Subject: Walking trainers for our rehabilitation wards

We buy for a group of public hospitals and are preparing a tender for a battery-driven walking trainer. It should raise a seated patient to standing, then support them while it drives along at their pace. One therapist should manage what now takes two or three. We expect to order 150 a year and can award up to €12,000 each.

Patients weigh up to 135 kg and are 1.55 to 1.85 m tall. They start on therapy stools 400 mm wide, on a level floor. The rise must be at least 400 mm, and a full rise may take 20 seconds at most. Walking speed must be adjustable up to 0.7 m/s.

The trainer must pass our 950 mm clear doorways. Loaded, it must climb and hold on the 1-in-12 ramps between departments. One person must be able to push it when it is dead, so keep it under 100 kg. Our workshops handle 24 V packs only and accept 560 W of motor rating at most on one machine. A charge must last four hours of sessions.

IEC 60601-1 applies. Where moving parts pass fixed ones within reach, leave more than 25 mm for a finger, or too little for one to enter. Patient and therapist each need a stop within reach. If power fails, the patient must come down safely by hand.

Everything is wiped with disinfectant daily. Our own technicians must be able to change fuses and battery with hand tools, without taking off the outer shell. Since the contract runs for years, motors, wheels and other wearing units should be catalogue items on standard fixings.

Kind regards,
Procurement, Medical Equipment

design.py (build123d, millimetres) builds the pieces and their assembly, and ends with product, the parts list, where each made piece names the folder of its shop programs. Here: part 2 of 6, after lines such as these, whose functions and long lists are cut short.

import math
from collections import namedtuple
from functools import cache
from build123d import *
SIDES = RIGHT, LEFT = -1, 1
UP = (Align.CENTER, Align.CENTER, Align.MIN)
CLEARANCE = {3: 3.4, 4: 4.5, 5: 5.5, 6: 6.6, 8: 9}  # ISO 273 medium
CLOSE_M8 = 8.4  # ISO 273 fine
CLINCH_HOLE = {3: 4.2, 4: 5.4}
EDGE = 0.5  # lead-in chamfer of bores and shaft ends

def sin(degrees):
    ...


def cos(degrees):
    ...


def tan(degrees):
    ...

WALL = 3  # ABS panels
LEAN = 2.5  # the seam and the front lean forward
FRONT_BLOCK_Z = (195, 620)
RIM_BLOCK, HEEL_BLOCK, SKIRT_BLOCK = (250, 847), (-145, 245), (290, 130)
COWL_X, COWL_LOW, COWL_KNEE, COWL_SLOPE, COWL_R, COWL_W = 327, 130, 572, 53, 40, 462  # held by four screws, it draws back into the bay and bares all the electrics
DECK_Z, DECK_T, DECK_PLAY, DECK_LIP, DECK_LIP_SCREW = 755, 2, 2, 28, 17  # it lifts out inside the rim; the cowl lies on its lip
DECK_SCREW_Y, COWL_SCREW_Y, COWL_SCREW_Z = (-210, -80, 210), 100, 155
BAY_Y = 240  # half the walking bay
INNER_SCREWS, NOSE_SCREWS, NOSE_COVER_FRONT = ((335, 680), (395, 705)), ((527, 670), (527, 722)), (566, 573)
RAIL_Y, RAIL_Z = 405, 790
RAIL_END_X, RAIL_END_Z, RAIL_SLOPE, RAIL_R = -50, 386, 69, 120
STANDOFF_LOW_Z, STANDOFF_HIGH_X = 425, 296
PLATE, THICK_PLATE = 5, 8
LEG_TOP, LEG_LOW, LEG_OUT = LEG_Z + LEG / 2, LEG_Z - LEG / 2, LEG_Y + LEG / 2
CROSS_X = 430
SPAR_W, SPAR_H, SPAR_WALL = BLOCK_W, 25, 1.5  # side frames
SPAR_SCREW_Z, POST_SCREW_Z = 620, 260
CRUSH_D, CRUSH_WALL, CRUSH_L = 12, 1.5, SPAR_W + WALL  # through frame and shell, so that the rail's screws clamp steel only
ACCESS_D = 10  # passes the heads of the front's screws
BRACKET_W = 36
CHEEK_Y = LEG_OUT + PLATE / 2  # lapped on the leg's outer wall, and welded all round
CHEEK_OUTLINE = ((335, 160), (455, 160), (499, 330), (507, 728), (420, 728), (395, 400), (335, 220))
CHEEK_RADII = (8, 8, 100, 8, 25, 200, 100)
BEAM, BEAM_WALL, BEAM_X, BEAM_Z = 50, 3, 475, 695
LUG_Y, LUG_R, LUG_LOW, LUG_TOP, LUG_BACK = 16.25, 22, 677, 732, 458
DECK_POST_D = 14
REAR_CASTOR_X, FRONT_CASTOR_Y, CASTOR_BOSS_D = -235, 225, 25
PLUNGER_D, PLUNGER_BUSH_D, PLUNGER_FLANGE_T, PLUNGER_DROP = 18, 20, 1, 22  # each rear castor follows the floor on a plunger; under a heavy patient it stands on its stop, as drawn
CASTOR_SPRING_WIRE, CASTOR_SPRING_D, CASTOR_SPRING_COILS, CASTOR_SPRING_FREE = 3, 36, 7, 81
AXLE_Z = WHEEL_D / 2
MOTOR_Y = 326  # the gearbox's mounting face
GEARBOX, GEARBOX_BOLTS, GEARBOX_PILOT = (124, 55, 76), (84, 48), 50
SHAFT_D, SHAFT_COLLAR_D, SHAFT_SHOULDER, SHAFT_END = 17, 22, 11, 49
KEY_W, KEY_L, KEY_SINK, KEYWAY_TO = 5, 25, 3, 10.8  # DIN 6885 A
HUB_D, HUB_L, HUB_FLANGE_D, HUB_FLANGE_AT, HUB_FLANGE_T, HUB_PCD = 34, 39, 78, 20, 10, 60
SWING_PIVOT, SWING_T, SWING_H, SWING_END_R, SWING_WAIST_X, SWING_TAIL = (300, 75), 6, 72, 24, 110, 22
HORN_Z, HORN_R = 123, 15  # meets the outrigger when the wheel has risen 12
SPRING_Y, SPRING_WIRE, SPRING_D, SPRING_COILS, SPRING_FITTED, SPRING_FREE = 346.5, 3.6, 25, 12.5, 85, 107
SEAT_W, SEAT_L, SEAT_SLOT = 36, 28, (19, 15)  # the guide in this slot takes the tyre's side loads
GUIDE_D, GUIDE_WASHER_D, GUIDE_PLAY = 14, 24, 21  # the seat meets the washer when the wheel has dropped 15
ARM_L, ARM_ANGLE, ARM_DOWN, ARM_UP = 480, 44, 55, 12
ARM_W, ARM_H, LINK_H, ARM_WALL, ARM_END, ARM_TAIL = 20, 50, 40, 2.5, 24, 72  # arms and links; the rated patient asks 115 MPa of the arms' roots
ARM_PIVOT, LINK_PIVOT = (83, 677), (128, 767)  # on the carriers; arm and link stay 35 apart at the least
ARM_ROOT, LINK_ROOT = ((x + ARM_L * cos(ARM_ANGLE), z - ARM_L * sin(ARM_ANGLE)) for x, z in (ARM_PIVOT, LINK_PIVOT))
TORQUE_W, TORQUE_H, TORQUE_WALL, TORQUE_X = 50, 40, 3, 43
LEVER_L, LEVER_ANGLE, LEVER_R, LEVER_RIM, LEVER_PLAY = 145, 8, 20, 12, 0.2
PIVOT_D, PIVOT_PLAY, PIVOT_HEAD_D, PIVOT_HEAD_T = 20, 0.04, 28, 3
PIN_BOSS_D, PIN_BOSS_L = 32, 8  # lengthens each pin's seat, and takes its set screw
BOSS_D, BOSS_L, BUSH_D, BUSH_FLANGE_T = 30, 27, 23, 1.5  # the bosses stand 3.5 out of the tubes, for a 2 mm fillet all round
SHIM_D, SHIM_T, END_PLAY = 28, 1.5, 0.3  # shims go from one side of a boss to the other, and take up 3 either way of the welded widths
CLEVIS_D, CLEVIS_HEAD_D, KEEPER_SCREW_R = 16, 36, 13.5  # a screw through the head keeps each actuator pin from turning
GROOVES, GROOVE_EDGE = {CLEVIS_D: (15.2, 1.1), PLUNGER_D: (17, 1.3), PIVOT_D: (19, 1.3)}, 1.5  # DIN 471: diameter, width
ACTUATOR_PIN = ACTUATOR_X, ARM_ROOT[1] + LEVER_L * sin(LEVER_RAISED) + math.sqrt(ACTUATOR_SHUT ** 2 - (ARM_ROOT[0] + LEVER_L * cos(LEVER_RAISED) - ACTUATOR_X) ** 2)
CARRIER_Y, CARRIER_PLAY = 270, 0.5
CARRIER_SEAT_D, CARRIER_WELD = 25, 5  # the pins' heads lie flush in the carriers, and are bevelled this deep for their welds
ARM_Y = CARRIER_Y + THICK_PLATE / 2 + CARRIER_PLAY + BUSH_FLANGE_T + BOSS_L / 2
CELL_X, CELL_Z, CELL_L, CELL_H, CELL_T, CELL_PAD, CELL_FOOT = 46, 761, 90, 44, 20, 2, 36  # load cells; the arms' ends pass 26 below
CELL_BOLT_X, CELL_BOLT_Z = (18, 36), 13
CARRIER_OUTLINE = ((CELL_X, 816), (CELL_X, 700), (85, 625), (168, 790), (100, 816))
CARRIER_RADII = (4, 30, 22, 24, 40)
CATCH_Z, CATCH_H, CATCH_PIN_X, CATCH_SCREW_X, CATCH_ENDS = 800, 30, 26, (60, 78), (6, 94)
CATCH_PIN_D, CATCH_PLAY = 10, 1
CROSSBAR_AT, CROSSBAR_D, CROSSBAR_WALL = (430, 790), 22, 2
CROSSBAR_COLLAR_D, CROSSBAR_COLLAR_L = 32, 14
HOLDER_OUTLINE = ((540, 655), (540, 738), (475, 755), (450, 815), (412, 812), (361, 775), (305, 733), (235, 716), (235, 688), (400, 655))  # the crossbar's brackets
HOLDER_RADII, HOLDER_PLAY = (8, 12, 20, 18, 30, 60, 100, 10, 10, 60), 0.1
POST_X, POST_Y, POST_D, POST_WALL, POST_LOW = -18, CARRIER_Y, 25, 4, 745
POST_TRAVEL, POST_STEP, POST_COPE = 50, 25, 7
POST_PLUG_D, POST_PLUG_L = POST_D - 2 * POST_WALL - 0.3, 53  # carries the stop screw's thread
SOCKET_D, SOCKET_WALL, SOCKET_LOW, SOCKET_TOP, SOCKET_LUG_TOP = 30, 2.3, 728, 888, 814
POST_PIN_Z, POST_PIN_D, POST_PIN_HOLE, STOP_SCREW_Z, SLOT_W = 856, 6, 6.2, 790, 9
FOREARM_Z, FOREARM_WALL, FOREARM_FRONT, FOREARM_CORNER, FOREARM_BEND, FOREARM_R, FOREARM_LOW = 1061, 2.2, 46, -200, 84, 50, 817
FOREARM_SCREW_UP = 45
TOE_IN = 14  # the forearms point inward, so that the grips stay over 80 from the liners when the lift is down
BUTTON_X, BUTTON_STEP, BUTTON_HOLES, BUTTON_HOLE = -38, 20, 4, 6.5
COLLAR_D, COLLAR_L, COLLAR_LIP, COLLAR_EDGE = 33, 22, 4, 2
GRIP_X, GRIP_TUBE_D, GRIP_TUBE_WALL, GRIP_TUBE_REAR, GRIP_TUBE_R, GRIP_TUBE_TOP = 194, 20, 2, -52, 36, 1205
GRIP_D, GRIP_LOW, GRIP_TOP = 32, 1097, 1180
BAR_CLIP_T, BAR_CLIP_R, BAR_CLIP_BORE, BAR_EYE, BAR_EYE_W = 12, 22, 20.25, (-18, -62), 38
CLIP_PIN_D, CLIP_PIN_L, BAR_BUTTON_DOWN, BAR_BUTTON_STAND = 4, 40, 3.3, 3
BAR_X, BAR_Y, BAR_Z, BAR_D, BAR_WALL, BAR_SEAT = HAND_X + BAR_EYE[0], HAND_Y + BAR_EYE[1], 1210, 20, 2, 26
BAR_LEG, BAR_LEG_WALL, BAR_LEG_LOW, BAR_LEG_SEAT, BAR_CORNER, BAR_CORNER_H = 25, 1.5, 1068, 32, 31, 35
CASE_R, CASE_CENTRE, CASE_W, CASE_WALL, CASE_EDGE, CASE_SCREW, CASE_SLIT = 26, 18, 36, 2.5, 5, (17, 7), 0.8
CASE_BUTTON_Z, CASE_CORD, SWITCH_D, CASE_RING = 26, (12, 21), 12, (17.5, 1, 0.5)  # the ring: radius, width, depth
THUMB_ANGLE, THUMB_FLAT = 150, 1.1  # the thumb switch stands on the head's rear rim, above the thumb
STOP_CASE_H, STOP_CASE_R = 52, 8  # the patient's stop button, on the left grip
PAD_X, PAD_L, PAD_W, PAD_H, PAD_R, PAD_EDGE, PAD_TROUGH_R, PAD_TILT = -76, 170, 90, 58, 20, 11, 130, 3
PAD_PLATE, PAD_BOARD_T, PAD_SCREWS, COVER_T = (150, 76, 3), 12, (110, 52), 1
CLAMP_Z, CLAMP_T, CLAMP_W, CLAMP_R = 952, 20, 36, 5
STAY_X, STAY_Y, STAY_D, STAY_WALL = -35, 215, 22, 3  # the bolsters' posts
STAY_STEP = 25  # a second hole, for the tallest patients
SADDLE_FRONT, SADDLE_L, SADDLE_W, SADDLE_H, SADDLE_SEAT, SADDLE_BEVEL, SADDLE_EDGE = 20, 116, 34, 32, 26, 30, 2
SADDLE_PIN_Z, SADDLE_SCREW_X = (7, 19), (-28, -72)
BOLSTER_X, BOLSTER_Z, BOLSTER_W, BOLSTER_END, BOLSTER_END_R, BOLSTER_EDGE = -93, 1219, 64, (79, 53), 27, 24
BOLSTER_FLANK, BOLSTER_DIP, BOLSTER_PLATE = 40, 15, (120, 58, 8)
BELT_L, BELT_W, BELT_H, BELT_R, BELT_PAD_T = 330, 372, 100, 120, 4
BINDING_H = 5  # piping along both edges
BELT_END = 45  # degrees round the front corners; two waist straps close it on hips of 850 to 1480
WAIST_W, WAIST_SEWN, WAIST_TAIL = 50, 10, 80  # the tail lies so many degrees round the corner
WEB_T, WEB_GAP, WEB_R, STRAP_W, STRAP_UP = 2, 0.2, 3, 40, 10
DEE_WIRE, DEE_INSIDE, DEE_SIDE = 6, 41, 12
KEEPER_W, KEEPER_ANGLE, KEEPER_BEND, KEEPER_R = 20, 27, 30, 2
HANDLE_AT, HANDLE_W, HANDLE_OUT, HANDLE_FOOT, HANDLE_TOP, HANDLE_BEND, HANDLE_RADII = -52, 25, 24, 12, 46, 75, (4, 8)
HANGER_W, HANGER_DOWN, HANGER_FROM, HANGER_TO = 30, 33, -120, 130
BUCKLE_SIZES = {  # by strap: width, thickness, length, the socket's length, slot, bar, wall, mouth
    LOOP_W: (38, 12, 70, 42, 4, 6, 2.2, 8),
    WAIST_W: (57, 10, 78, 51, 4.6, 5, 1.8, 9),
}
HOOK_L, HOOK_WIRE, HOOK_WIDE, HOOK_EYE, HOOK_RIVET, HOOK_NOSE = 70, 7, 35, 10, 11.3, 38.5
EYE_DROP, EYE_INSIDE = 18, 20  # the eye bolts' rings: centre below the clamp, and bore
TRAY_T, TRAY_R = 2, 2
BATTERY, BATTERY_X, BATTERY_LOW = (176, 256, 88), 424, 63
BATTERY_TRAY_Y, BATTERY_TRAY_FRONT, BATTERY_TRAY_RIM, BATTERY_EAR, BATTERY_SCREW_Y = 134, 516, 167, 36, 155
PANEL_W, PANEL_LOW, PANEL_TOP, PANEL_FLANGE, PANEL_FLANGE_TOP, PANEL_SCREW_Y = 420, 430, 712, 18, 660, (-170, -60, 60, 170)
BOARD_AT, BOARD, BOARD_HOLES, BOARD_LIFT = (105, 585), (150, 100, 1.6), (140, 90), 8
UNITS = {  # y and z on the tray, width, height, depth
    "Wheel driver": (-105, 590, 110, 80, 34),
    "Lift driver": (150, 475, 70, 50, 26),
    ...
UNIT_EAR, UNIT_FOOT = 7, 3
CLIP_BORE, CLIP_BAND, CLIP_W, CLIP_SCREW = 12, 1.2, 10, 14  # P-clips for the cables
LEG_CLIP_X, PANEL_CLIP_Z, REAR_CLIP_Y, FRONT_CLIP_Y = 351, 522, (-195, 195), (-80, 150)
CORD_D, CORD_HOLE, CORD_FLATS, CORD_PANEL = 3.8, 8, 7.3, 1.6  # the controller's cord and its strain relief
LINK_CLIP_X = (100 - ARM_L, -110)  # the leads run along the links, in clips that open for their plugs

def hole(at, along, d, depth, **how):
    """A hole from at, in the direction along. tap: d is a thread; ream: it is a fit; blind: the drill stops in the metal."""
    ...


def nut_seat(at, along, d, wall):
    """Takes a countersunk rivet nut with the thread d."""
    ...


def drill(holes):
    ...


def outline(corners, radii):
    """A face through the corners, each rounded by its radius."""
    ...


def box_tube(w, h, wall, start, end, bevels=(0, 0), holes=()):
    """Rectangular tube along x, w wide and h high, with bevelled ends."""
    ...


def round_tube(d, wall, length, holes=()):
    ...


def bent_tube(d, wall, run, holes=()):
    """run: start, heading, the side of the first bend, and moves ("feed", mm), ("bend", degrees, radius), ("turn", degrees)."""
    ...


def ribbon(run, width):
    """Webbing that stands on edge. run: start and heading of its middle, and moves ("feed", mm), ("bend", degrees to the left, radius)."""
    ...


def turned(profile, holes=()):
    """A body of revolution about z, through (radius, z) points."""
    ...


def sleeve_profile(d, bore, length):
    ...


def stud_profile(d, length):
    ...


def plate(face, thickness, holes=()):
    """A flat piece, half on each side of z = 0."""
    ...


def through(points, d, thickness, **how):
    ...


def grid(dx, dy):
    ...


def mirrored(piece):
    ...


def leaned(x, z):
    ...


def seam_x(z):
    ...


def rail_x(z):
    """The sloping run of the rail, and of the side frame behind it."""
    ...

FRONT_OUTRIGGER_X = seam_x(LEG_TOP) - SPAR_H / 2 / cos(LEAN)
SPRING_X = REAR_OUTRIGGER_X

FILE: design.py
def liner_seat(x):
    """In both walls, so that the tube fits either side of the robot."""
    return [nut_seat((x, s * SPAR_W / 2, 0), (0, -s, 0), 4, SPAR_WALL) for s in SIDES]


def sleeve_seat(x):
    """Chamfered on both sides, for welds that are dressed flush."""
    return [hole((x, s * SPAR_W / 2, 0), (0, -s, 0), CRUSH_D, SPAR_WALL, sink=CRUSH_D + SPAR_WALL) for s in SIDES]


RAKER = (0, (RAIL_Z - LEG_TOP) / sin(RAIL_SLOPE), (RAIL_SLOPE - 90, RAIL_SLOPE / 2),
         [*sleeve_seat((STANDOFF_LOW_Z - LEG_TOP) / sin(RAIL_SLOPE)), *liner_seat((SPAR_SCREW_Z - LEG_TOP) / sin(RAIL_SLOPE))])
TOP_BAR = (rail_x(RAIL_Z), seam_x(RAIL_Z), (-RAIL_SLOPE / 2, LEAN), sleeve_seat(STANDOFF_HIGH_X))
SIDE_POST_FOOT = leaned(FRONT_OUTRIGGER_X, LEG_TOP)[1]
SIDE_POST = (0, (RAIL_Z - SPAR_H / 2 - LEG_TOP) / cos(LEAN), (-LEAN, -LEAN),
             [*liner_seat((POST_SCREW_Z - LEG_TOP) / cos(LEAN)),
              *(hole((z - SIDE_POST_FOOT, 0, s * SPAR_H / 2), (0, 0, -s), d, SPAR_WALL) for z in FRONT_BLOCK_Z for s, d in zip(SIDES, (CLEARANCE[5], ACCESS_D)))])


@cache
def make_raker():
    return box_tube(SPAR_W, SPAR_H, SPAR_WALL, *RAKER)


@cache
def make_top_bar():
    return box_tube(SPAR_W, SPAR_H, SPAR_WALL, *TOP_BAR)


@cache
def make_side_post():
    return box_tube(SPAR_W, SPAR_H, SPAR_WALL, *SIDE_POST)


@cache
def make_crush_sleeve():
    return round_tube(CRUSH_D, CRUSH_WALL, CRUSH_L)


BRACKET_HOLES = through([SWING_PIVOT], PIVOT_D, PLATE, ream=True)


@cache
def make_shell_bracket():
    """Hangs under the front outrigger, and carries the shell's skirt and the motor plate's pivot."""
    with BuildSketch() as face:
        with Locations(SWING_PIVOT):
            Circle(BRACKET_W / 2)
            Rectangle(BRACKET_W, LEG_LOW - SWING_PIVOT[1], align=(Align.CENTER, Align.MIN))
        with Locations(SKIRT_BLOCK):
            SlotOverall(9, CLEARANCE[5], rotation=90, mode=Mode.SUBTRACT)
    return plate(face.sketch, PLATE, BRACKET_HOLES)


CHEEK_HOLES = through((ARM_ROOT, LINK_ROOT), PIVOT_D, PLATE, ream=True)


@cache
def make_tower_cheek():
    return plate(outline(CHEEK_OUTLINE, CHEEK_RADII), PLATE, CHEEK_HOLES)


BEAM_HALF = CHEEK_Y - PLATE / 2
BEAM_HOLES = [nut_seat((y, BEAM / 2, 0), (0, -1, 0), 5, BEAM_WALL) for y in PANEL_SCREW_Y]


@cache
def make_head_beam():
    return box_tube(BEAM, BEAM, BEAM_WALL, -BEAM_HALF, BEAM_HALF, holes=BEAM_HOLES)


def clevis_holes(x, z):
    return through([(x, z)], CLEVIS_D, PLATE, ream=True) + through([(x - KEEPER_SCREW_R, z)], 4, PLATE, tap=True)


LUG_HOLES = clevis_holes(*ACTUATOR_PIN)


@cache
def make_head_lug():
    tip, front, top = ACTUATOR_PIN[0] + LUG_R, BEAM_X + BEAM / 2, BEAM_Z + BEAM / 2
    corners = [(front, LUG_LOW), (tip, LUG_LOW), (tip, LUG_TOP), (LUG_BACK, LUG_TOP), (LUG_BACK, top), (front, top)]
    return plate(outline(corners, (0, LUG_R, LUG_R, 5, 0, 0)), PLATE, LUG_HOLES)


DECK_POST_LOW = BEAM_Z - BEAM / 4
DECK_POST_L = DECK_Z - DECK_T - DECK_POST_LOW
DECK_POST_HOLES = [hole((0, 0, DECK_POST_L), (0, 0, -1), 5, 12, tap=True, blind=True)]


@cache
def make_deck_post():
    return turned(stud_profile(DECK_POST_D, DECK_POST_L), DECK_POST_HOLES)


HOLDER_HOLES = through((*INNER_SCREWS, *NOSE_SCREWS), 4, PLATE, tap=True)


@cache
def make_crossbar_bracket():
    """Sits astride the head beam. It carries the crossbar, and the upper edges of the covers."""
    with BuildSketch() as face:
        add(outline(HOLDER_OUTLINE, HOLDER_RADII))
        with Locations((BEAM_X, BEAM_Z + BEAM / 2)):
            Rectangle(BEAM + 2 * HOLDER_PLAY, 2 * BEAM, align=(Align.CENTER, Align.MAX), mode=Mode.SUBTRACT)
    return plate(face.sketch, PLATE, HOLDER_HOLES + through([CROSSBAR_AT], CLEARANCE[8], PLATE))


SWING_HOLES = through([SWING_PIVOT], BOSS_D, SWING_T, ream=True)


@cache
def make_motor_plate():
    (x, z), rear, top = SWING_PIVOT, SPRING_X - SWING_TAIL, AXLE_Z + SWING_H / 2
    corners = [(rear, SEAT_Z - 2 * PLATE), (x + SWING_END_R, z - SWING_END_R), (x + SWING_END_R, z + SWING_END_R - 4), (SWING_WAIST_X, top), (-GEARBOX[0] / 2, top), (rear, HORN_Z)]
    with BuildSketch() as face:
        add(outline(corners, (5, 18, 18, 0, 0, 5)))
        with Locations((SPRING_X, HORN_Z)):
            Circle(HORN_R)
        with Locations((0, AXLE_Z)):
            Circle(GEARBOX_PILOT / 2 + 0.15, mode=Mode.SUBTRACT)
    return plate(face.sketch, SWING_T, SWING_HOLES + through([(u, AXLE_Z + v) for u, v in grid(*GEARBOX_BOLTS)], CLEARANCE[8], SWING_T))


SEAT_Z = LEG_LOW - SPRING_FITTED  # the spring's lower end
GUIDE_LOW = SEAT_Z - PLATE - GUIDE_PLAY


@cache
def make_spring_seat():
    """Stands out from the motor plate, along y."""
    with BuildSketch() as face:
        with Locations((0, MOTOR_Y + SWING_T - SPRING_Y)):
            Rectangle(SEAT_W, SEAT_L, align=(Align.CENTER, Align.MIN))
        fillet(face.vertices().group_by(Axis.Y)[-1], 8)
        SlotOverall(*SEAT_SLOT, mode=Mode.SUBTRACT)
    return plate(face.sketch, PLATE)


GUIDE_L = LEG_TOP - GUIDE_LOW
GUIDE_HOLES = [hole((0, 0, GUIDE_L), (0, 0, -1), 8, 17, tap=True, blind=True)]


@cache
def make_spring_guide():
    return turned(stud_profile(GUIDE_D, GUIDE_L), GUIDE_HOLES)


@cache
def make_wheel_spring():
    return round_tube(SPRING_D, SPRING_WIRE, SPRING_FITTED)


def stem_hole(z, way):
    """Takes a castor's M12 stem."""
    return hole((0, 0, z), (0, 0, way), 12, STEM_CASTOR_STEML + 3, tap=True, blind=True)


def castor_boss_length():
    return LEG_TOP - STEM_CASTOR_H


@cache
def make_castor_boss():
    return turned(stud_profile(CASTOR_BOSS_D, castor_boss_length()), [stem_hole(castor_boss_length(), -1)])


def castor_sleeve_length():
    return castor_boss_length() - PLUNGER_FLANGE_T


@cache
def make_castor_sleeve():
    return round_tube(CASTOR_BOSS_D, (CASTOR_BOSS_D - PLUNGER_BUSH_D) / 2, castor_sleeve_length())


def plunger_groove():
    return castor_boss_length() + PLUNGER_FLANGE_T + PLUNGER_DROP


@cache
def make_castor_plunger():
    r = (PLUNGER_D - PIVOT_PLAY) / 2
    return turned([(0, 0), (r - EDGE, 0), (r, EDGE), *pin_end(PLUNGER_D, plunger_groove())], [stem_hole(0, 1)])


def castor_spring_length():
    return LEG_LOW - STEM_CASTOR_H


@cache
def make_castor_spring():
    return round_tube(CASTOR_SPRING_D, CASTOR_SPRING_WIRE, castor_spring_length())


def hub_profile():
    r, b, f, top = HUB_D / 2, SHAFT_D / 2, HUB_FLANGE_D / 2, HUB_FLANGE_AT + HUB_FLANGE_T
    return [(b + EDGE, 0), (r - EDGE, 0), (r, EDGE), (r, HUB_FLANGE_AT), (f - EDGE, HUB_FLANGE_AT), (f, HUB_FLANGE_AT + EDGE), (f, top - EDGE), (f - EDGE, top),
            (r, top), (r, HUB_L - EDGE), (r - EDGE, HUB_L), (b + EDGE, HUB_L), (b, HUB_L - EDGE), (b, EDGE)]


HUB_BOLTS = [(HUB_PCD / 2 * cos(a), HUB_PCD / 2 * sin(a)) for a in range(45, 360, 90)]
HUB_HOLES = [hole((x, y, HUB_FLANGE_AT + HUB_FLANGE_T), (0, 0, -1), 6, HUB_FLANGE_T, tap=True) for x, y in HUB_BOLTS]


@cache
def make_wheel_hub():
    with BuildPart() as hub:
        add(turned(hub_profile(), HUB_HOLES))
        Box(KEYWAY_TO, KEY_W, HUB_L, align=(Align.MIN, Align.CENTER, Align.MIN), mode=Mode.SUBTRACT)
    return hub.part


# ================================================================ lift
ARM_HOLES = [hole((x, -ARM_W / 2, 0), (0, 1, 0), BOSS_D, ARM_W) for x in (0, -ARM_L)]
LINK_HOLES = [*ARM_HOLES, *(nut_seat((x, 0, LINK_H / 2), (0, 0, -1), 4, ARM_WALL) for x in LINK_CLIP_X)]


@cache
def make_lift_arm():
    return box_tube(ARM_W, ARM_H, ARM_WALL, -ARM_L - ARM_END, ARM_TAIL, holes=ARM_HOLES)


@cache
def make_levelling_link():
    return box_tube(ARM_W, LINK_H, ARM_WALL, -ARM_L - ARM_END, ARM_END, holes=LINK_HOLES)


TORQUE_HALF = ARM_Y - ARM_W / 2


@cache
def make_torque_tube():
    return box_tube(TORQUE_W, TORQUE_H, TORQUE_WALL, -TORQUE_HALF, TORQUE_HALF)


LEVER_EYE = (LEVER_L * cos(LEVER_ANGLE), LEVER_L * sin(LEVER_ANGLE))
LEVER_HOLES = clevis_holes(*LEVER_EYE)


@cache
def make_lift_lever():
    x, z = LEVER_EYE
    back, front, half = TORQUE_X - TORQUE_W / 2 - LEVER_RIM, TORQUE_X + TORQUE_W / 2 + LEVER_RIM, TORQUE_H / 2 + LEVER_RIM
    corners = [(back, -half), (front, -half), (x + LEVER_R, z - LEVER_R / 2), (x + LEVER_R, z + LEVER_R), (back, half)]
    with BuildSketch() as face:
        add(outline(corners, (LEVER_RIM, LEVER_R, LEVER_RIM, LEVER_R, LEVER_RIM)))
        with Locations((TORQUE_X, 0)):
            RectangleRounded(TORQUE_W + LEVER_PLAY, TORQUE_H + LEVER_PLAY, 2 * TORQUE_WALL, mode=Mode.SUBTRACT)
    return plate(face.sketch, PLATE, LEVER_HOLES)


@cache
def make_pivot_boss():
    return turned(sleeve_profile(BOSS_D, BUSH_D, BOSS_L))


SET_SCREW_HOLES = [hole((PIN_BOSS_D / 2, 0, PIN_BOSS_L / 2), (-1, 0, 0), 4, (PIN_BOSS_D - PIVOT_D) / 2 + 1, tap=True)]


@cache
def make_pin_boss():
    return turned(sleeve_profile(PIN_BOSS_D, PIVOT_D, PIN_BOSS_L), SET_SCREW_HOLES)


# Along each pin, from under its head, or from the outer face of a carrier pin's head.
BEARING_L = BOSS_L + 2 * BUSH_FLANGE_T
PIN_SEAT = 2 * SHIM_T + END_PLAY + BEARING_L  # where a pivot pin enters its plate
PIVOT_GROOVE = PIN_SEAT + PLATE + PIN_BOSS_L + END_PLAY
CARRIER_GROOVE = THICK_PLATE + CARRIER_PLAY + BEARING_L + END_PLAY
CLEVIS_GROOVE = 2 * LUG_Y + PLATE + 2 * END_PLAY


def pin_end(d, groove_at, groove=True):
    """The circlip's groove, and the tip."""
    floor, width = GROOVES[d]
    r, tip = (d - PIVOT_PLAY) / 2, groove_at + width + GROOVE_EDGE
    slot = [(r, groove_at), (floor / 2, groove_at), (floor / 2, groove_at + width), (r, groove_at + width)]
    return [*(slot if groove else ()), (r, tip - EDGE), (r - EDGE, tip), (0, tip)]


def pin_profile(d, head_d, groove_at, groove=True):
    """Head below z = 0, then the journal."""
    head = head_d / 2
    return [(0, -PIVOT_HEAD_T), (head - EDGE, -PIVOT_HEAD_T), (head, EDGE - PIVOT_HEAD_T), (head, 0), ((d - PIVOT_PLAY) / 2, 0), *pin_end(d, groove_at, groove)]


def carrier_pin_profile(groove=True):
    """The head fills its seat in the carrier, and its bevel leaves a groove for the weld."""
    r, head = ((d - PIVOT_PLAY) / 2 for d in (PIVOT_D, CARRIER_SEAT_D))
    return [(0, 0), (head - CARRIER_WELD, 0), (head, CARRIER_WELD), (head, THICK_PLATE), (r, THICK_PLATE), *pin_end(PIVOT_D, CARRIER_GROOVE, groove)]


@cache
def make_pivot_pin():  # a slip fit
    return turned(pin_profile(PIVOT_D, PIVOT_HEAD_D, PIVOT_GROOVE))


@cache
def make_carrier_pin():  # set square and flush in a jig, welded round its head, and dressed flush
    return turned(carrier_pin_profile())


CLEVIS_HOLES = [hole((-KEEPER_SCREW_R, 0, -PIVOT_HEAD_T), (0, 0, 1), CLEARANCE[4], PIVOT_HEAD_T)]


@cache
def make_actuator_pin():  # a slip fit
    return turned(pin_profile(CLEVIS_D, CLEVIS_HEAD_D, CLEVIS_GROOVE), CLEVIS_HOLES)


CELL_BOLTS = [(x, z) for x in CELL_BOLT_X for z in (-CELL_BOLT_Z, CELL_BOLT_Z)]
CATCH_SCREWS = [(x, CATCH_Z) for x in CATCH_SCREW_X]
CARRIER_SEATS = through((ARM_PIVOT, LINK_PIVOT), CARRIER_SEAT_D, THICK_PLATE, ream=True)
CARRIER_HOLES = CARRIER_SEATS + through([*((CELL_X + x, CELL_Z + z) for x, z in CELL_BOLTS), *CATCH_SCREWS], 8, THICK_PLATE, tap=True)


@cache
def make_carrier_plate():
    return plate(outline(CARRIER_OUTLINE, CARRIER_RADII), THICK_PLATE, CARRIER_HOLES)


CATCH_HOLES = through(CATCH_SCREWS, CLEARANCE[8], THICK_PLATE) + through([(CATCH_PIN_X, CATCH_Z)], CATCH_PIN_D + 2 * CATCH_PLAY, THICK_PLATE)


@cache
def make_catch_plate():
    with BuildSketch() as face:
        with Locations((sum(CATCH_ENDS) / 2, CATCH_Z)):
            RectangleRounded(CATCH_ENDS[1] - CATCH_ENDS[0], CATCH_H, 4)
    return plate(face.sketch, THICK_PLATE, CATCH_HOLES)


CROSSBAR_HALF = BAY_Y - CROSSBAR_COLLAR_L
CROSSBAR_COLLAR_HOLES = [hole((0, 0, CROSSBAR_COLLAR_L), (0, 0, -1), 8, CROSSBAR_COLLAR_L, tap=True)]


@cache
def make_crossbar():
    return round_tube(CROSSBAR_D, CROSSBAR_WALL, 2 * CROSSBAR_HALF)


@cache
def make_crossbar_collar():
    return turned(stud_profile(CROSSBAR_COLLAR_D, CROSSBAR_COLLAR_L), CROSSBAR_COLLAR_HOLES)


# ================================================================ trays and board
def folded(section, radii, plane, half):
    with BuildPart(mode=Mode.PRIVATE) as sheet:
        with BuildSketch(plane):
            add(outline(section, radii))
        extrude(amount=half, both=True)
    return sheet.part


BATTERY_TRAY_REAR = COWL_X + WALL
BATTERY_TRAY_SEATS = [hole((BATTERY_TRAY_REAR, s * COWL_SCREW_Y, COWL_SCREW_Z), (1, 0, 0), CLINCH_HOLE[4], TRAY_T) for s in SIDES]
BATTERY_TRAY_HALF = BATTERY_TRAY_Y - 2 * TRAY_T - TRAY_R
BATTERY_EAR_Y = BATTERY_SCREW_Y + 12


@cache
def make_battery_tray():
    """A channel across the robot, with a strap at each side that is screwed under the cross tube."""
    t, r, low, rear, front = TRAY_T, TRAY_R, BATTERY_LOW - TRAY_T, BATTERY_TRAY_REAR, BATTERY_TRAY_FRONT
    channel = [(rear, BATTERY_TRAY_RIM), (rear, low), (front, low), (front, BATTERY_TRAY_RIM), (front - t, BATTERY_TRAY_RIM), (front - t, low + t), (rear + t, low + t), (rear + t, BATTERY_TRAY_RIM)]
    strap = [(0, low), (BATTERY_TRAY_Y, low), (BATTERY_TRAY_Y, LEG_LOW - t), (BATTERY_EAR_Y, LEG_LOW - t), (BATTERY_EAR_Y, LEG_LOW), (BATTERY_TRAY_Y - t, LEG_LOW), (BATTERY_TRAY_Y - t, low + t), (0, low + t)]
    with BuildPart() as tray:
        add(folded(strap, (0, r + t, r, 0, 0, r + t, r, 0), Plane.YZ.offset(CROSS_X), BATTERY_EAR / 2))
        mirror(about=Plane.XZ)
        add(folded(channel, (0, r + t, r + t, 0, 0, r, r, 0), Plane.XZ, BATTERY_TRAY_HALF))
        drill([*BATTERY_TRAY_SEATS, *(hole((CROSS_X, s * BATTERY_SCREW_Y, LEG_LOW), (0, 0, -1), CLEARANCE[6], t) for s in SIDES)])
    return tray.part


BATTERY_PAD = (BATTERY_EAR, BATTERY[1] - 2 * BATTERY_EAR, 6)


@cache
def make_battery_pad():
    with BuildSketch() as face:
        RectangleRounded(*BATTERY_PAD[:2], 3)
    return plate(face.sketch, BATTERY_PAD[2])


def unit_screws(name):
    y, z, w, _, _ = UNITS[name]
    return [(y + s * (w / 2 + UNIT_EAR), z) for s in SIDES]


# The electronics tray lies flat here: x is the robot's -y, y its z, and z points back at the cowl.
BOARD_SCREWS = [(BOARD_AT[0] + y, BOARD_AT[1] + z) for y, z in grid(*BOARD_HOLES)]
UNIT_SCREWS = [at for name in UNITS for at in unit_screws(name)]
PANEL_CLIP_SCREWS = [(y - math.copysign(CLIP_SCREW, y), PANEL_CLIP_Z) for y in (*REAR_CLIP_Y, *FRONT_CLIP_Y)]
PANEL_SEATS = [hole((-y, z, TRAY_T), (0, 0, -1), CLINCH_HOLE[d], TRAY_T) for d, points in ((4, UNIT_SCREWS + PANEL_CLIP_SCREWS), (3, BOARD_SCREWS)) for y, z in points]


@cache
def make_electronics_tray():
    t, r, half = TRAY_T, TRAY_R, PANEL_W / 2
    channel = [(-half, PANEL_FLANGE), (-half, 0), (half, 0), (half, PANEL_FLANGE), (half - t, PANEL_FLANGE), (half - t, t), (t - half, t), (t - half, PANEL_FLANGE)]
    with BuildPart() as tray:
        add(folded(channel, (0, r + t, r + t, 0, 0, r, r, 0), Plane.XZ.offset(-(PANEL_LOW + PANEL_FLANGE_TOP) / 2), (PANEL_FLANGE_TOP - PANEL_LOW) / 2))
        with Locations((0, PANEL_FLANGE_TOP, 0)):
            Box(PANEL_W - 2 * PANEL_FLANGE, PANEL_TOP - PANEL_FLANGE_TOP, t, align=(Align.CENTER, Align.MIN, Align.MIN))
        drill([*PANEL_SEATS, *(hole((-y, BEAM_Z, 0), (0, 0, 1), CLEARANCE[5], t) for y in PANEL_SCREW_Y)])
    return tray.part


@cache
def make_control_board():
    with BuildPart() as board:
        Box(*BOARD, align=UP)
        with GridLocations(*BOARD_HOLES, 2, 2):
            Cylinder(1.6, BOARD[2], align=UP, mode=Mode.SUBTRACT)
    return board.part


# ================================================================ supports
def cross_hole(z, d, tube_d, **how):
    return hole((0, tube_d / 2, z), (0, -1, 0), d, tube_d, **how)


SOCKET_L = SOCKET_TOP - SOCKET_LOW
SOCKET_HOLES = [cross_hole(POST_PIN_Z - SOCKET_LOW, POST_PIN_HOLE, SOCKET_D)]


@cache
def make_post_socket():
    with BuildPart() as socket:
        add(round_tube(SOCKET_D, SOCKET_WALL, SOCKET_L, SOCKET_HOLES))
        with BuildSketch(Plane.XZ):
            with Locations((0, STOP_SCREW_Z - SOCKET_LOW)):
                SlotCenterToCenter(2 * POST_TRAVEL, SLOT_W, rotation=90)
        extrude(amount=-SOCKET_D, mode=Mode.SUBTRACT)
    return socket.part


SOCKET_LUG_HOLES = through([*((-x, z) for x, z in CELL_BOLTS), (CATCH_PIN_X - CELL_X, CATCH_Z - CELL_Z)], 8, THICK_PLATE, tap=True)


@cache
def make_socket_lug():
    back, low, top = POST_X + SOCKET_D / 2 - CELL_X, -CELL_H / 2, SOCKET_LUG_TOP - CELL_Z
    return plate(outline([(back, low), (-CATCH_PLAY, low), (-CATCH_PLAY, top), (back, top)], (0, 4, 4, 0)), THICK_PLATE, SOCKET_LUG_HOLES)


POST_L = FOREARM_Z - POST_COPE - POST_LOW
POST_PLUG_HOLES = [cross_hole(STOP_SCREW_Z - POST_LOW, 5, POST_PLUG_D, tap=True)]


def post_holes(side):
    """The cope that fits the forearm tube, the holes for the height pin and the clamp, and one for the stop screw."""
    way = Vector(cos(TOE_IN), -side * sin(TOE_IN), 0)
    levels = [*range(POST_PIN_Z - POST_TRAVEL, POST_PIN_Z + POST_TRAVEL + 1, POST_STEP), CLAMP_Z]
    return [hole(way * POST_D / 2 + Vector(0, 0, POST_L + POST_COPE), -way, POST_D, POST_D), *(cross_hole(z - POST_LOW, POST_PIN_HOLE, POST_D) for z in levels),
            hole((0, side * POST_D / 2, STOP_SCREW_Z - POST_LOW), (0, -side, 0), CLEARANCE[5], 2 * POST_WALL)]


@cache
def make_post_right():
    return round_tube(POST_D, POST_WALL, POST_L, post_holes(RIGHT))


@cache
def make_post_left():
    return mirrored(make_post_right())


@cache
def make_post_plug():
    return turned(stud_profile(POST_PLUG_D, POST_PLUG_L), POST_PLUG_HOLES)


FOREARM_TANGENT = FOREARM_R * tan(FOREARM_BEND / 2)
FOREARM_DROP = (FOREARM_Z - FOREARM_LOW) / sin(FOREARM_BEND)
FOREARM = ((FOREARM_FRONT, 0, 0), (-1, 0, 0), (0, 0, -1),
           [("feed", FOREARM_FRONT - FOREARM_CORNER - FOREARM_TANGENT), ("bend", FOREARM_BEND, FOREARM_R), ("feed", FOREARM_DROP - FOREARM_TANGENT)])
FOREARM_WAY, FOREARM_BACK = Vector(cos(FOREARM_BEND), 0, sin(FOREARM_BEND)), Vector(-sin(FOREARM_BEND), 0, cos(FOREARM_BEND))  # up the drop, and square to it
FOREARM_END = Vector(FOREARM_CORNER, 0, 0) - FOREARM_WAY * FOREARM_DROP
FOREARM_SCREW = FOREARM_END + FOREARM_WAY * FOREARM_SCREW_UP + FOREARM_BACK * POST_D / 2
FOREARM_HOLES = [*(hole((BUTTON_X - k * BUTTON_STEP, POST_D / 2, 0), (0, -1, 0), BUTTON_HOLE, POST_D) for k in range(BUTTON_HOLES)), hole(FOREARM_SCREW, -FOREARM_BACK, 3, FOREARM_WALL + 1, tap=True)]


@cache
def make_forearm_tube():
    return bent_tube(POST_D, FOREARM_WALL, FOREARM, FOREARM_HOLES)


def collar_profile():
    r, cap, bore = COLLAR_D / 2, POST_D / 2 + 0.08, GRIP_TUBE_D / 2 + 0.1
    return [(bore, 0), (r - COLLAR_EDGE, 0), (r, COLLAR_EDGE), (r, COLLAR_L - COLLAR_EDGE), (r - COLLAR_EDGE, COLLAR_L),
            (cap + EDGE, COLLAR_L), (cap, COLLAR_L - EDGE), (cap, COLLAR_LIP), (bore, COLLAR_LIP)]


@cache
def make_tube_collar():
    return turned(collar_profile())

GRIP_TUBE = ((GRIP_TUBE_REAR, 0, 0), (1, 0, 0), (0, 0, 1),
             [("feed", GRIP_X - GRIP_TUBE_R - GRIP_TUBE_REAR), ("bend", 90, GRIP_TUBE_R), ("feed", GRIP_TUBE_TOP - FOREARM_Z - GRIP_TUBE_R)])
CLIP_Z = GRIP_TOP + BAR_CLIP_T / 2
GRIP_TUBE_HOLES = [hole((BUTTON_X, GRIP_TUBE_D / 2, 0), (0, -1, 0), BUTTON_HOLE - 0.2, GRIP_TUBE_D), hole((GRIP_X + GRIP_TUBE_D / 2, 0, CLIP_Z - FOREARM_Z), (-1, 0, 0), CLIP_PIN_D, GRIP_TUBE_D)]


@cache
def make_grip_tube():
    return bent_tube(GRIP_TUBE_D, GRIP_TUBE_WALL, GRIP_TUBE, GRIP_TUBE_HOLES)


@cache
def make_hand_grip():
    return round_tube(GRIP_D, (GRIP_D - GRIP_TUBE_D) / 2, GRIP_TOP - GRIP_LOW)


GRIP_TRAVEL = (BUTTON_HOLES - 1) * BUTTON_STEP
BAR_CLIP_HOLES = [*through([(0, 0)], BAR_CLIP_BORE, BAR_CLIP_T), hole((BAR_CLIP_R * cos(TOE_IN), -BAR_CLIP_R * sin(TOE_IN), 0), (-cos(TOE_IN), sin(TOE_IN), 0), CLIP_PIN_D, 2 * BAR_CLIP_R)]


@cache
def make_bar_clip():
    """Pinned to the tube on top of the grip. The upper bar's leg drops through its eye, which is long enough for every reach of the grips."""
    (x, y), spread = BAR_EYE, GRIP_TRAVEL * sin(TOE_IN)
    with BuildPart() as clip:
        with BuildSketch():
            Circle(BAR_CLIP_R)
            with Locations((x, y - spread / 2)):
                RectangleRounded(BAR_EYE_W, BAR_EYE_W + spread, 6)
            with Locations((x / 2, y / 2)):
                Rectangle(math.hypot(x, y), BAR_CLIP_R + 8, rotation=math.degrees(math.atan2(y, x)))
            with Locations((x, y - spread / 2)):
                RectangleRounded(BAR_LEG + 0.8, BAR_LEG + 0.8 + spread, 2 * BAR_LEG_WALL, mode=Mode.SUBTRACT)
        extrude(amount=BAR_CLIP_T / 2, both=True)
        drill(BAR_CLIP_HOLES)
    return clip.part


CLIP_TOP = GRIP_TOP + BAR_CLIP_T
BAR_HALF = BAR_Y - BAR_CORNER / 2 + BAR_SEAT


@cache
def make_upper_bar():
    return round_tube(BAR_D, BAR_WALL, 2 * BAR_HALF)


BAR_LEG_L, BAR_BUTTON_Z = CLIP_TOP + BAR_LEG_SEAT - BAR_LEG_LOW, GRIP_TOP - BAR_BUTTON_DOWN
BAR_LEG_HOLES = [*through([(BAR_BUTTON_Z - BAR_LEG_LOW, 0)], BUTTON_HOLE - 0.2, BAR_LEG),  # a snap button springs out under the clip
                 hole((BAR_Z - BAR_LEG_LOW, -BAR_LEG / 2, 0), (0, 1, 0), BAR_CLIP_BORE, 3 * BAR_LEG_WALL)]  # the bar bears in the leg, under the corner's cap


@cache
def make_bar_leg():
    return box_tube(BAR_LEG, BAR_LEG, BAR_LEG_WALL, 0, BAR_LEG_L, holes=BAR_LEG_HOLES)


@cache
def make_bar_corner():
    with BuildPart() as corner:
        Box(BAR_CORNER, BAR_CORNER, BAR_CORNER_H, align=UP)
        fillet(corner.edges().filter_by(Axis.Z) + corner.edges().group_by(Axis.Z)[-1], 3)
        with BuildSketch():
            RectangleRounded(BAR_LEG + 0.2, BAR_LEG + 0.2, 2 * BAR_LEG_WALL)
        extrude(amount=BAR_LEG_SEAT, mode=Mode.SUBTRACT)
        drill([hole((0, -BAR_CORNER / 2, BAR_Z - CLIP_TOP), (0, 1, 0), BAR_D + 0.2, BAR_CORNER / 2)])
    return corner.part


CASE_SEAT = GRIP_TUBE_TOP - CLIP_TOP
THUMB_WAY = Vector(cos(THUMB_ANGLE), 0, sin(THUMB_ANGLE))
THUMB_AT = Vector(0, 0, CASE_CENTRE) + THUMB_WAY * (CASE_R - THUMB_FLAT)


def case_half(side, side_view, hollow, cord):
    """Half of a case on a grip; side is the y that it lies on. Two screws squeeze the halves on the grip tube."""
    half, (screw_x, screw_z) = CASE_W / 2, CASE_SCREW
    with BuildPart(mode=Mode.PRIVATE) as case:
        with BuildSketch(Plane.XZ):
            add(side_view)
        extrude(amount=-side * half)
        fillet(case.faces().sort_by(Axis.Y)[-1 if side > 0 else 0].edges().filter_by(lambda e: e.center().Z > 1), CASE_EDGE)
        with BuildSketch(Plane.XZ):
            add(hollow)
            split(bisect_by=Plane.ZX.offset(CASE_SEAT + 2))
        extrude(amount=-side * (half - CASE_WALL), mode=Mode.SUBTRACT)
        Cylinder(GRIP_TUBE_D / 2, CASE_SEAT, align=UP, mode=Mode.SUBTRACT)
        Box(3 * CASE_R, CASE_SLIT, 3 * CASE_R, align=UP, mode=Mode.SUBTRACT)
        if side == RIGHT:
            drill([hole((s * screw_x, 0, screw_z), (0, -1, 0), 2.3, half - 4) for s in SIDES])
        else:
            drill([hole((s * screw_x, 0, screw_z), (0, 1, 0), 3.4, half) for s in SIDES])
            drill([hole((s * screw_x, half / 2, screw_z), (0, 1, 0), 6.6, half) for s in SIDES])
            drill([hole((cord[0], half - CORD_PANEL, cord[1]), (0, -1, 0), CORD_HOLE + 3, CASE_WALL)])
            with BuildSketch(Plane.XZ.offset(-half)):
                with Locations(cord):
                    Circle(CORD_HOLE / 2)
                    Rectangle(CORD_HOLE, CORD_FLATS, mode=Mode.INTERSECT)
            extrude(amount=CASE_WALL, mode=Mode.SUBTRACT)
    return case.part


def controller_half(side):
    with BuildSketch(mode=Mode.PRIVATE) as side_view:
        with Locations((0, CASE_CENTRE)):
            Circle(CASE_R)
            Rectangle(2 * CASE_R, CASE_CENTRE, align=(Align.CENTER, Align.MAX))
        split(bisect_by=Plane.ZX)
    with BuildSketch(mode=Mode.PRIVATE) as hollow:
        with Locations((0, CASE_CENTRE)):
            Circle(CASE_R - CASE_WALL - 1)
    with BuildPart(mode=Mode.PRIVATE) as case:
        add(case_half(side, side_view.sketch, hollow.sketch, CASE_CORD))
        split(bisect_by=Plane(THUMB_AT, z_dir=-THUMB_WAY))
        drill([hole(THUMB_AT, -THUMB_WAY, SWITCH_D, 2 * CASE_WALL)])
        if side == RIGHT:
            drill([hole((0, -CASE_W / 2, CASE_BUTTON_Z), (0, 1, 0), SWITCH_D, CASE_WALL)])
            with BuildSketch(Plane.XZ.offset(CASE_W / 2)):
                with Locations((0, CASE_CENTRE + 1)):
                    Circle(CASE_RING[0])
                    Circle(CASE_RING[0] - CASE_RING[1], mode=Mode.SUBTRACT)
            extrude(amount=-CASE_RING[2], mode=Mode.SUBTRACT)
    return case.part


@cache
def make_controller_outer():
    return controller_half(RIGHT)


@cache
def make_controller_inner():
    return controller_half(LEFT)


STOP_CORD = (-CASE_CORD[0], CASE_CORD[1])


def stop_case_half(side):
    def section(wall):
        r, top = CASE_R - wall, STOP_CASE_H - wall
        return outline([(-r, 0), (r, 0), (r, top), (-r, top)], (0, 0, STOP_CASE_R - wall, STOP_CASE_R - wall))
    with BuildPart(mode=Mode.PRIVATE) as case:
        add(case_half(side, section(0), section(CASE_WALL), STOP_CORD))
        drill([hole((0, 0, STOP_CASE_H), (0, 0, -1), GRIP_STOP.d + 0.3, CASE_WALL)])
    return case.part


@cache
def make_stop_case_outer():
    return stop_case_half(RIGHT)


@cache
def make_stop_case_inner():
    return stop_case_half(LEFT)


PAD_PLATE_Z = FOREARM_Z + POST_D / 2 + PAD_PLATE[2] / 2
PAD_Z = PAD_PLATE_Z + PAD_PLATE[2] / 2
PAD_PLATE_HOLES = [hole((x, y, -PAD_PLATE[2] / 2), (0, 0, 1), CLEARANCE[4], PAD_PLATE[2], sink=8) for x, y in grid(*PAD_SCREWS)]


@cache
def make_pad_plate():
    with BuildSketch() as face:
        RectangleRounded(*PAD_PLATE[:2], 10)
    return plate(face.sketch, PAD_PLATE[2], PAD_PLATE_HOLES)


@cache
def pad_body(inset, low):
    """The forearm pad: hollowed along the arm, and a little higher at the elbow."""
    with BuildPart(mode=Mode.PRIVATE) as pad:
        with BuildSketch(Plane.XY.offset(low)):
            RectangleRounded(PAD_L - 2 * inset, PAD_W - 2 * inset, PAD_R - inset)
        extrude(amount=2 * PAD_H)
        with Locations(Location((0, 0, PAD_H + PAD_TROUGH_R), (0, 90 + PAD_TILT, 0))):
            Cylinder(PAD_TROUGH_R + inset, 2 * PAD_L, mode=Mode.SUBTRACT)
        fillet([e for e in pad.edges() if e.bounding_box().min.Z > PAD_H / 2], PAD_EDGE - inset)
    return pad.part


@cache
def make_pad_board():
    with BuildSketch() as face:
        RectangleRounded(PAD_L - 2 * COVER_T, PAD_W - 2 * COVER_T, PAD_R - COVER_T)
    return plate(face.sketch, PAD_BOARD_T, PAD_BOARD_HOLES)


PAD_BOARD_HOLES = through(grid(*PAD_SCREWS), 2.8, PAD_BOARD_T)


@cache
def make_pad_foam():
    return pad_body(COVER_T, PAD_BOARD_T)


@cache
def make_pad_cover():
    with BuildPart() as cover:
        add(pad_body(0, 0))
        add(pad_body(COVER_T, -1), mode=Mode.SUBTRACT)
    return cover.part


STAY_OFF = (STAY_X - POST_X, STAY_Y - POST_Y)
EYE_AT = (STAY_OFF[0] / 2, STAY_OFF[1] / 2)
CLAMP_BORES = [((0, 0), POST_D + 0.1), (STAY_OFF, STAY_D + 0.1)]
EYE_HOLES = through([EYE_AT], CLOSE_M8, CLAMP_T)
CLAMP_SCREW_L = 40
CLAMP_HOLES = [h for (x, y), way, d in (((0, 0), -1, POST_D), (STAY_OFF, 1, STAY_D)) for h in (
    hole((x, y - way * CLAMP_W / 2, 0), (0, way, 0), CLEARANCE[6], CLAMP_W / 2),
    hole((x, y, 0), (0, way, 0), 6, CLAMP_SCREW_L - CLAMP_W / 2 + 2, tap=True, blind=True))]


def clamp_outline():
    h, (x, y) = CLAMP_W / 2, STAY_OFF
    return outline([(h, h), (-h, h), (x - h, y + h), (x - h, y - h), (x + h, y - h), (h, -h)], [CLAMP_R] * 6)


@cache
def make_clamp_block():
    bores = [h for at, d in CLAMP_BORES for h in through([at], d, CLAMP_T)]
    return plate(clamp_outline(), CLAMP_T, [*bores, *EYE_HOLES, *CLAMP_HOLES])


SADDLE_Z = BOLSTER_Z - SADDLE_H
CLAMP_LOW = CLAMP_Z - CLAMP_T / 2
STAY_LOW = CLAMP_LOW - STAY_STEP
STAY_L = SADDLE_Z + SADDLE_SEAT - STAY_LOW
STAY_HOLES = [*(cross_hole(CLAMP_T / 2 + z, POST_PIN_HOLE, STAY_D) for z in (0, STAY_STEP)), *(cross_hole(SADDLE_Z + z - STAY_LOW, 5.2, STAY_D) for z in SADDLE_PIN_Z)]


@cache
def make_bolster_post():
    return round_tube(STAY_D, STAY_WALL, STAY_L, STAY_HOLES)


SADDLE_BORE = STAY_D + 0.1
SADDLE_HOLES = [*(hole((0, SADDLE_W / 2, z), (0, -1, 0), 5, SADDLE_W, tap=True) for z in SADDLE_PIN_Z),
                *(hole((x, 0, 0), (0, 0, 1), CLEARANCE[6], SADDLE_H) for x in SADDLE_SCREW_X)]


@cache
def make_bolster_saddle():
    with BuildPart() as saddle:
        with BuildSketch(Plane.YZ.offset(SADDLE_FRONT)):
            RectangleRounded(SADDLE_W, SADDLE_H, SADDLE_EDGE, align=(Align.CENTER, Align.MIN))
        extrude(amount=-SADDLE_L - SADDLE_H)
        split(bisect_by=Plane((SADDLE_FRONT - SADDLE_L, 0, SADDLE_H / 2), z_dir=(1, 0, tan(SADDLE_BEVEL))))
        Cylinder(SADDLE_BORE / 2, SADDLE_SEAT, align=UP, mode=Mode.SUBTRACT)
        drill(SADDLE_HOLES)
    return saddle.part


BOLSTER_PLATE_HOLES = through([(STAY_X + x - BOLSTER_X, 0) for x in SADDLE_SCREW_X], 6, BOLSTER_PLATE[2], tap=True)


@cache
def make_bolster_plate():
    with BuildSketch() as face:
        RectangleRounded(*BOLSTER_PLATE[:2], BOLSTER_EDGE)
    return plate(face.sketch, BOLSTER_PLATE[2], BOLSTER_PLATE_HOLES)


@cache
def bolster_body(inset, low):
    """The underarm bolster: a crescent with its horns up."""
    (x, z), r, base = BOLSTER_END, BOLSTER_END_R - inset, -BOLSTER_END_R
    flank = (x + r * cos(BOLSTER_FLANK), z - r * sin(BOLSTER_FLANK))
    with BuildPart(mode=Mode.PRIVATE) as body:
        with BuildSketch(Plane.XZ):
            with BuildLine():
                side = Line((flank[0] - (flank[1] - base) * tan(BOLSTER_FLANK), base), flank)
                horn = JernArc(side @ 1, side % 1, r, BOLSTER_FLANK + 90 + BOLSTER_DIP)
                mirror(about=Plane.YZ)
                TangentArc(horn @ 1, (-(horn @ 1).X, (horn @ 1).Y), tangent=horn % 1)
                Line(side @ 0, (-(side @ 0).X, base))
            make_face()
        extrude(amount=BOLSTER_W / 2 - inset, both=True)
        fillet([e for e in body.edges() if abs(e.center().Y) > 1 and e.center().Z > base + 1], BOLSTER_EDGE - inset)
        split(bisect_by=Plane.XY.offset(low))
    return body.part


@cache
def make_bolster_foam():
    return bolster_body(COVER_T, BOLSTER_PLATE[2])


@cache
def make_bolster_cover():
    """One of the two panels that are sewn together along the crest."""
    with BuildPart() as cover:
        add(bolster_body(0, 0))
        add(bolster_body(COVER_T, -1), mode=Mode.SUBTRACT)
        split(bisect_by=Plane.ZX)
    return cover.part


# ================================================================ belt
FRONT_CORNER = (BELT_L / 2 - BELT_R, BELT_W / 2 - BELT_R)  # the centre of its curve


def belt_band(inset, thickness, height=BELT_H):
    with BuildPart(mode=Mode.PRIVATE) as band:
        with BuildSketch():
            for depth, mode in ((inset, Mode.ADD), (inset + thickness, Mode.SUBTRACT)):
                RectangleRounded(BELT_L - 2 * depth, BELT_W - 2 * depth, BELT_R - depth, mode=mode)
            (x, y), far = FRONT_CORNER, 2 * BELT_R
            Polygon((x, y), (x, -y), (x + far * sin(BELT_END), -y - far * cos(BELT_END)), (x + far * sin(BELT_END), y + far * cos(BELT_END)), align=None, mode=Mode.SUBTRACT)
        extrude(amount=height / 2, both=True)
    return band.part


@cache
def make_pelvic_belt():
    return belt_band(0, WEB_T)


@cache
def make_belt_pad():
    return belt_band(WEB_T, BELT_PAD_T)


@cache
def make_belt_binding():
    return belt_band(0, WEB_T + BELT_PAD_T, BINDING_H)


KEEPER_LOW, KEEPER_HIGH = (STRAP_UP + s * (STRAP_W / 2 + 1) for s in SIDES)
KEEPER_RAMP = WEB_T / tan(KEEPER_BEND)


@cache
def make_strap_keeper():
    """Holds the lifting strap to the belt. x runs up the belt, z out of it."""
    low, high = KEEPER_LOW, KEEPER_HIGH
    under = [(-BELT_H / 2, 0), (low - KEEPER_RAMP, 0), (low, WEB_T), (high, WEB_T), (high + KEEPER_RAMP, 0), (BELT_H / 2, 0)]
    shift = WEB_T * tan(KEEPER_BEND / 2)
    over = [(x + way * shift, z + WEB_T) for (x, z), way in zip(under, (0, -1, -1, 1, 1, 0))]
    r, big = KEEPER_R, KEEPER_R + WEB_T
    return folded(under + over[::-1], (0, big, r, r, big, 0, 0, r, big, big, r, 0), Plane.XZ, KEEPER_W / 2)


def handle_run():
    """An arch over the lifting strap, from the loop hanger to the belt's upper edge. x runs up the belt, y out of it."""
    small, big = HANDLE_RADII
    up, down = ((HANDLE_OUT - foot - (small + big) * (1 - cos(HANDLE_BEND))) / sin(HANDLE_BEND) for foot in (1.5 * WEB_T, WEB_T / 2))
    low = -HANGER_DOWN - HANGER_W / 2
    used = HANDLE_FOOT + HANDLE_TOP + 2 * (small + big) * sin(HANDLE_BEND) + (up + down) * cos(HANDLE_BEND)
    return (low, 1.5 * WEB_T), (1, 0), [
        ("feed", HANDLE_FOOT), ("bend", HANDLE_BEND, small), ("feed", up), ("bend", -HANDLE_BEND, big), ("feed", HANDLE_TOP),
        ("bend", -HANDLE_BEND, big), ("feed", down), ("bend", HANDLE_BEND, small), ("feed", BELT_H / 2 - low - used)]


@cache
def make_grab_handle():
    return ribbon(handle_run(), HANDLE_W)


def ladder(strap):
    """A strap's way through a buckle's ladder lock: out by the inner slot, round the bar, and back under the end as a tail."""
    _, h, _, _, slot, bar, _, _ = BUCKLE_SIZES[strap]
    rise = h / 2 + WEB_T + WEB_GAP - WEB_R
    return [("bend", 90, WEB_R), ("feed", rise + WEB_T / 2), ("bend", 180, (slot + bar) / 2), ("feed", rise - WEB_T / 2 - WEB_GAP), ("bend", -90, WEB_R)]


def inner_slots(strap):
    """From a buckle's joint to the nearer slot of its socket and of its plug."""
    _, _, length, socket_l, slot, bar, _, _ = BUCKLE_SIZES[strap]
    return socket_l - bar - slot / 2, length - socket_l - 2 * bar - 1.5 * slot


def waist_run():
    """Sewn to the belt's side, round the front corner, through the buckle and back."""
    (x, y), r, (slot, bar) = FRONT_CORNER, BELT_R + WEB_T / 2, BUCKLE_SIZES[WAIST_W][4:6]
    front = y - sum(inner_slots(WAIST_W)) / 2 - WEB_R
    return (x - WAIST_SEWN, y + r), (1, 0), [
        ("feed", WAIST_SEWN), ("bend", -90, r), ("feed", front), *ladder(WAIST_W), ("feed", front - slot - bar), ("bend", WAIST_TAIL, r + WEB_T + WEB_GAP), ("feed", WAIST_SEWN)]


@cache
def make_waist_strap():
    return ribbon(waist_run(), WAIST_W)


EYE_CENTRE = Vector(POST_X + EYE_AT[0], 0, CLAMP_LOW - EYE_DROP)
EYE_Y = POST_Y + EYE_AT[1]
DEE_Y, DEE_R = EYE_Y - (HOOK_WIDE - HOOK_EYE) / 2 + HOOK_WIRE, (DEE_INSIDE + DEE_WIRE) / 2
STRAP_CENTRE = (-FRONT_CORNER[0], FRONT_CORNER[1])  # of the belt's rear corner
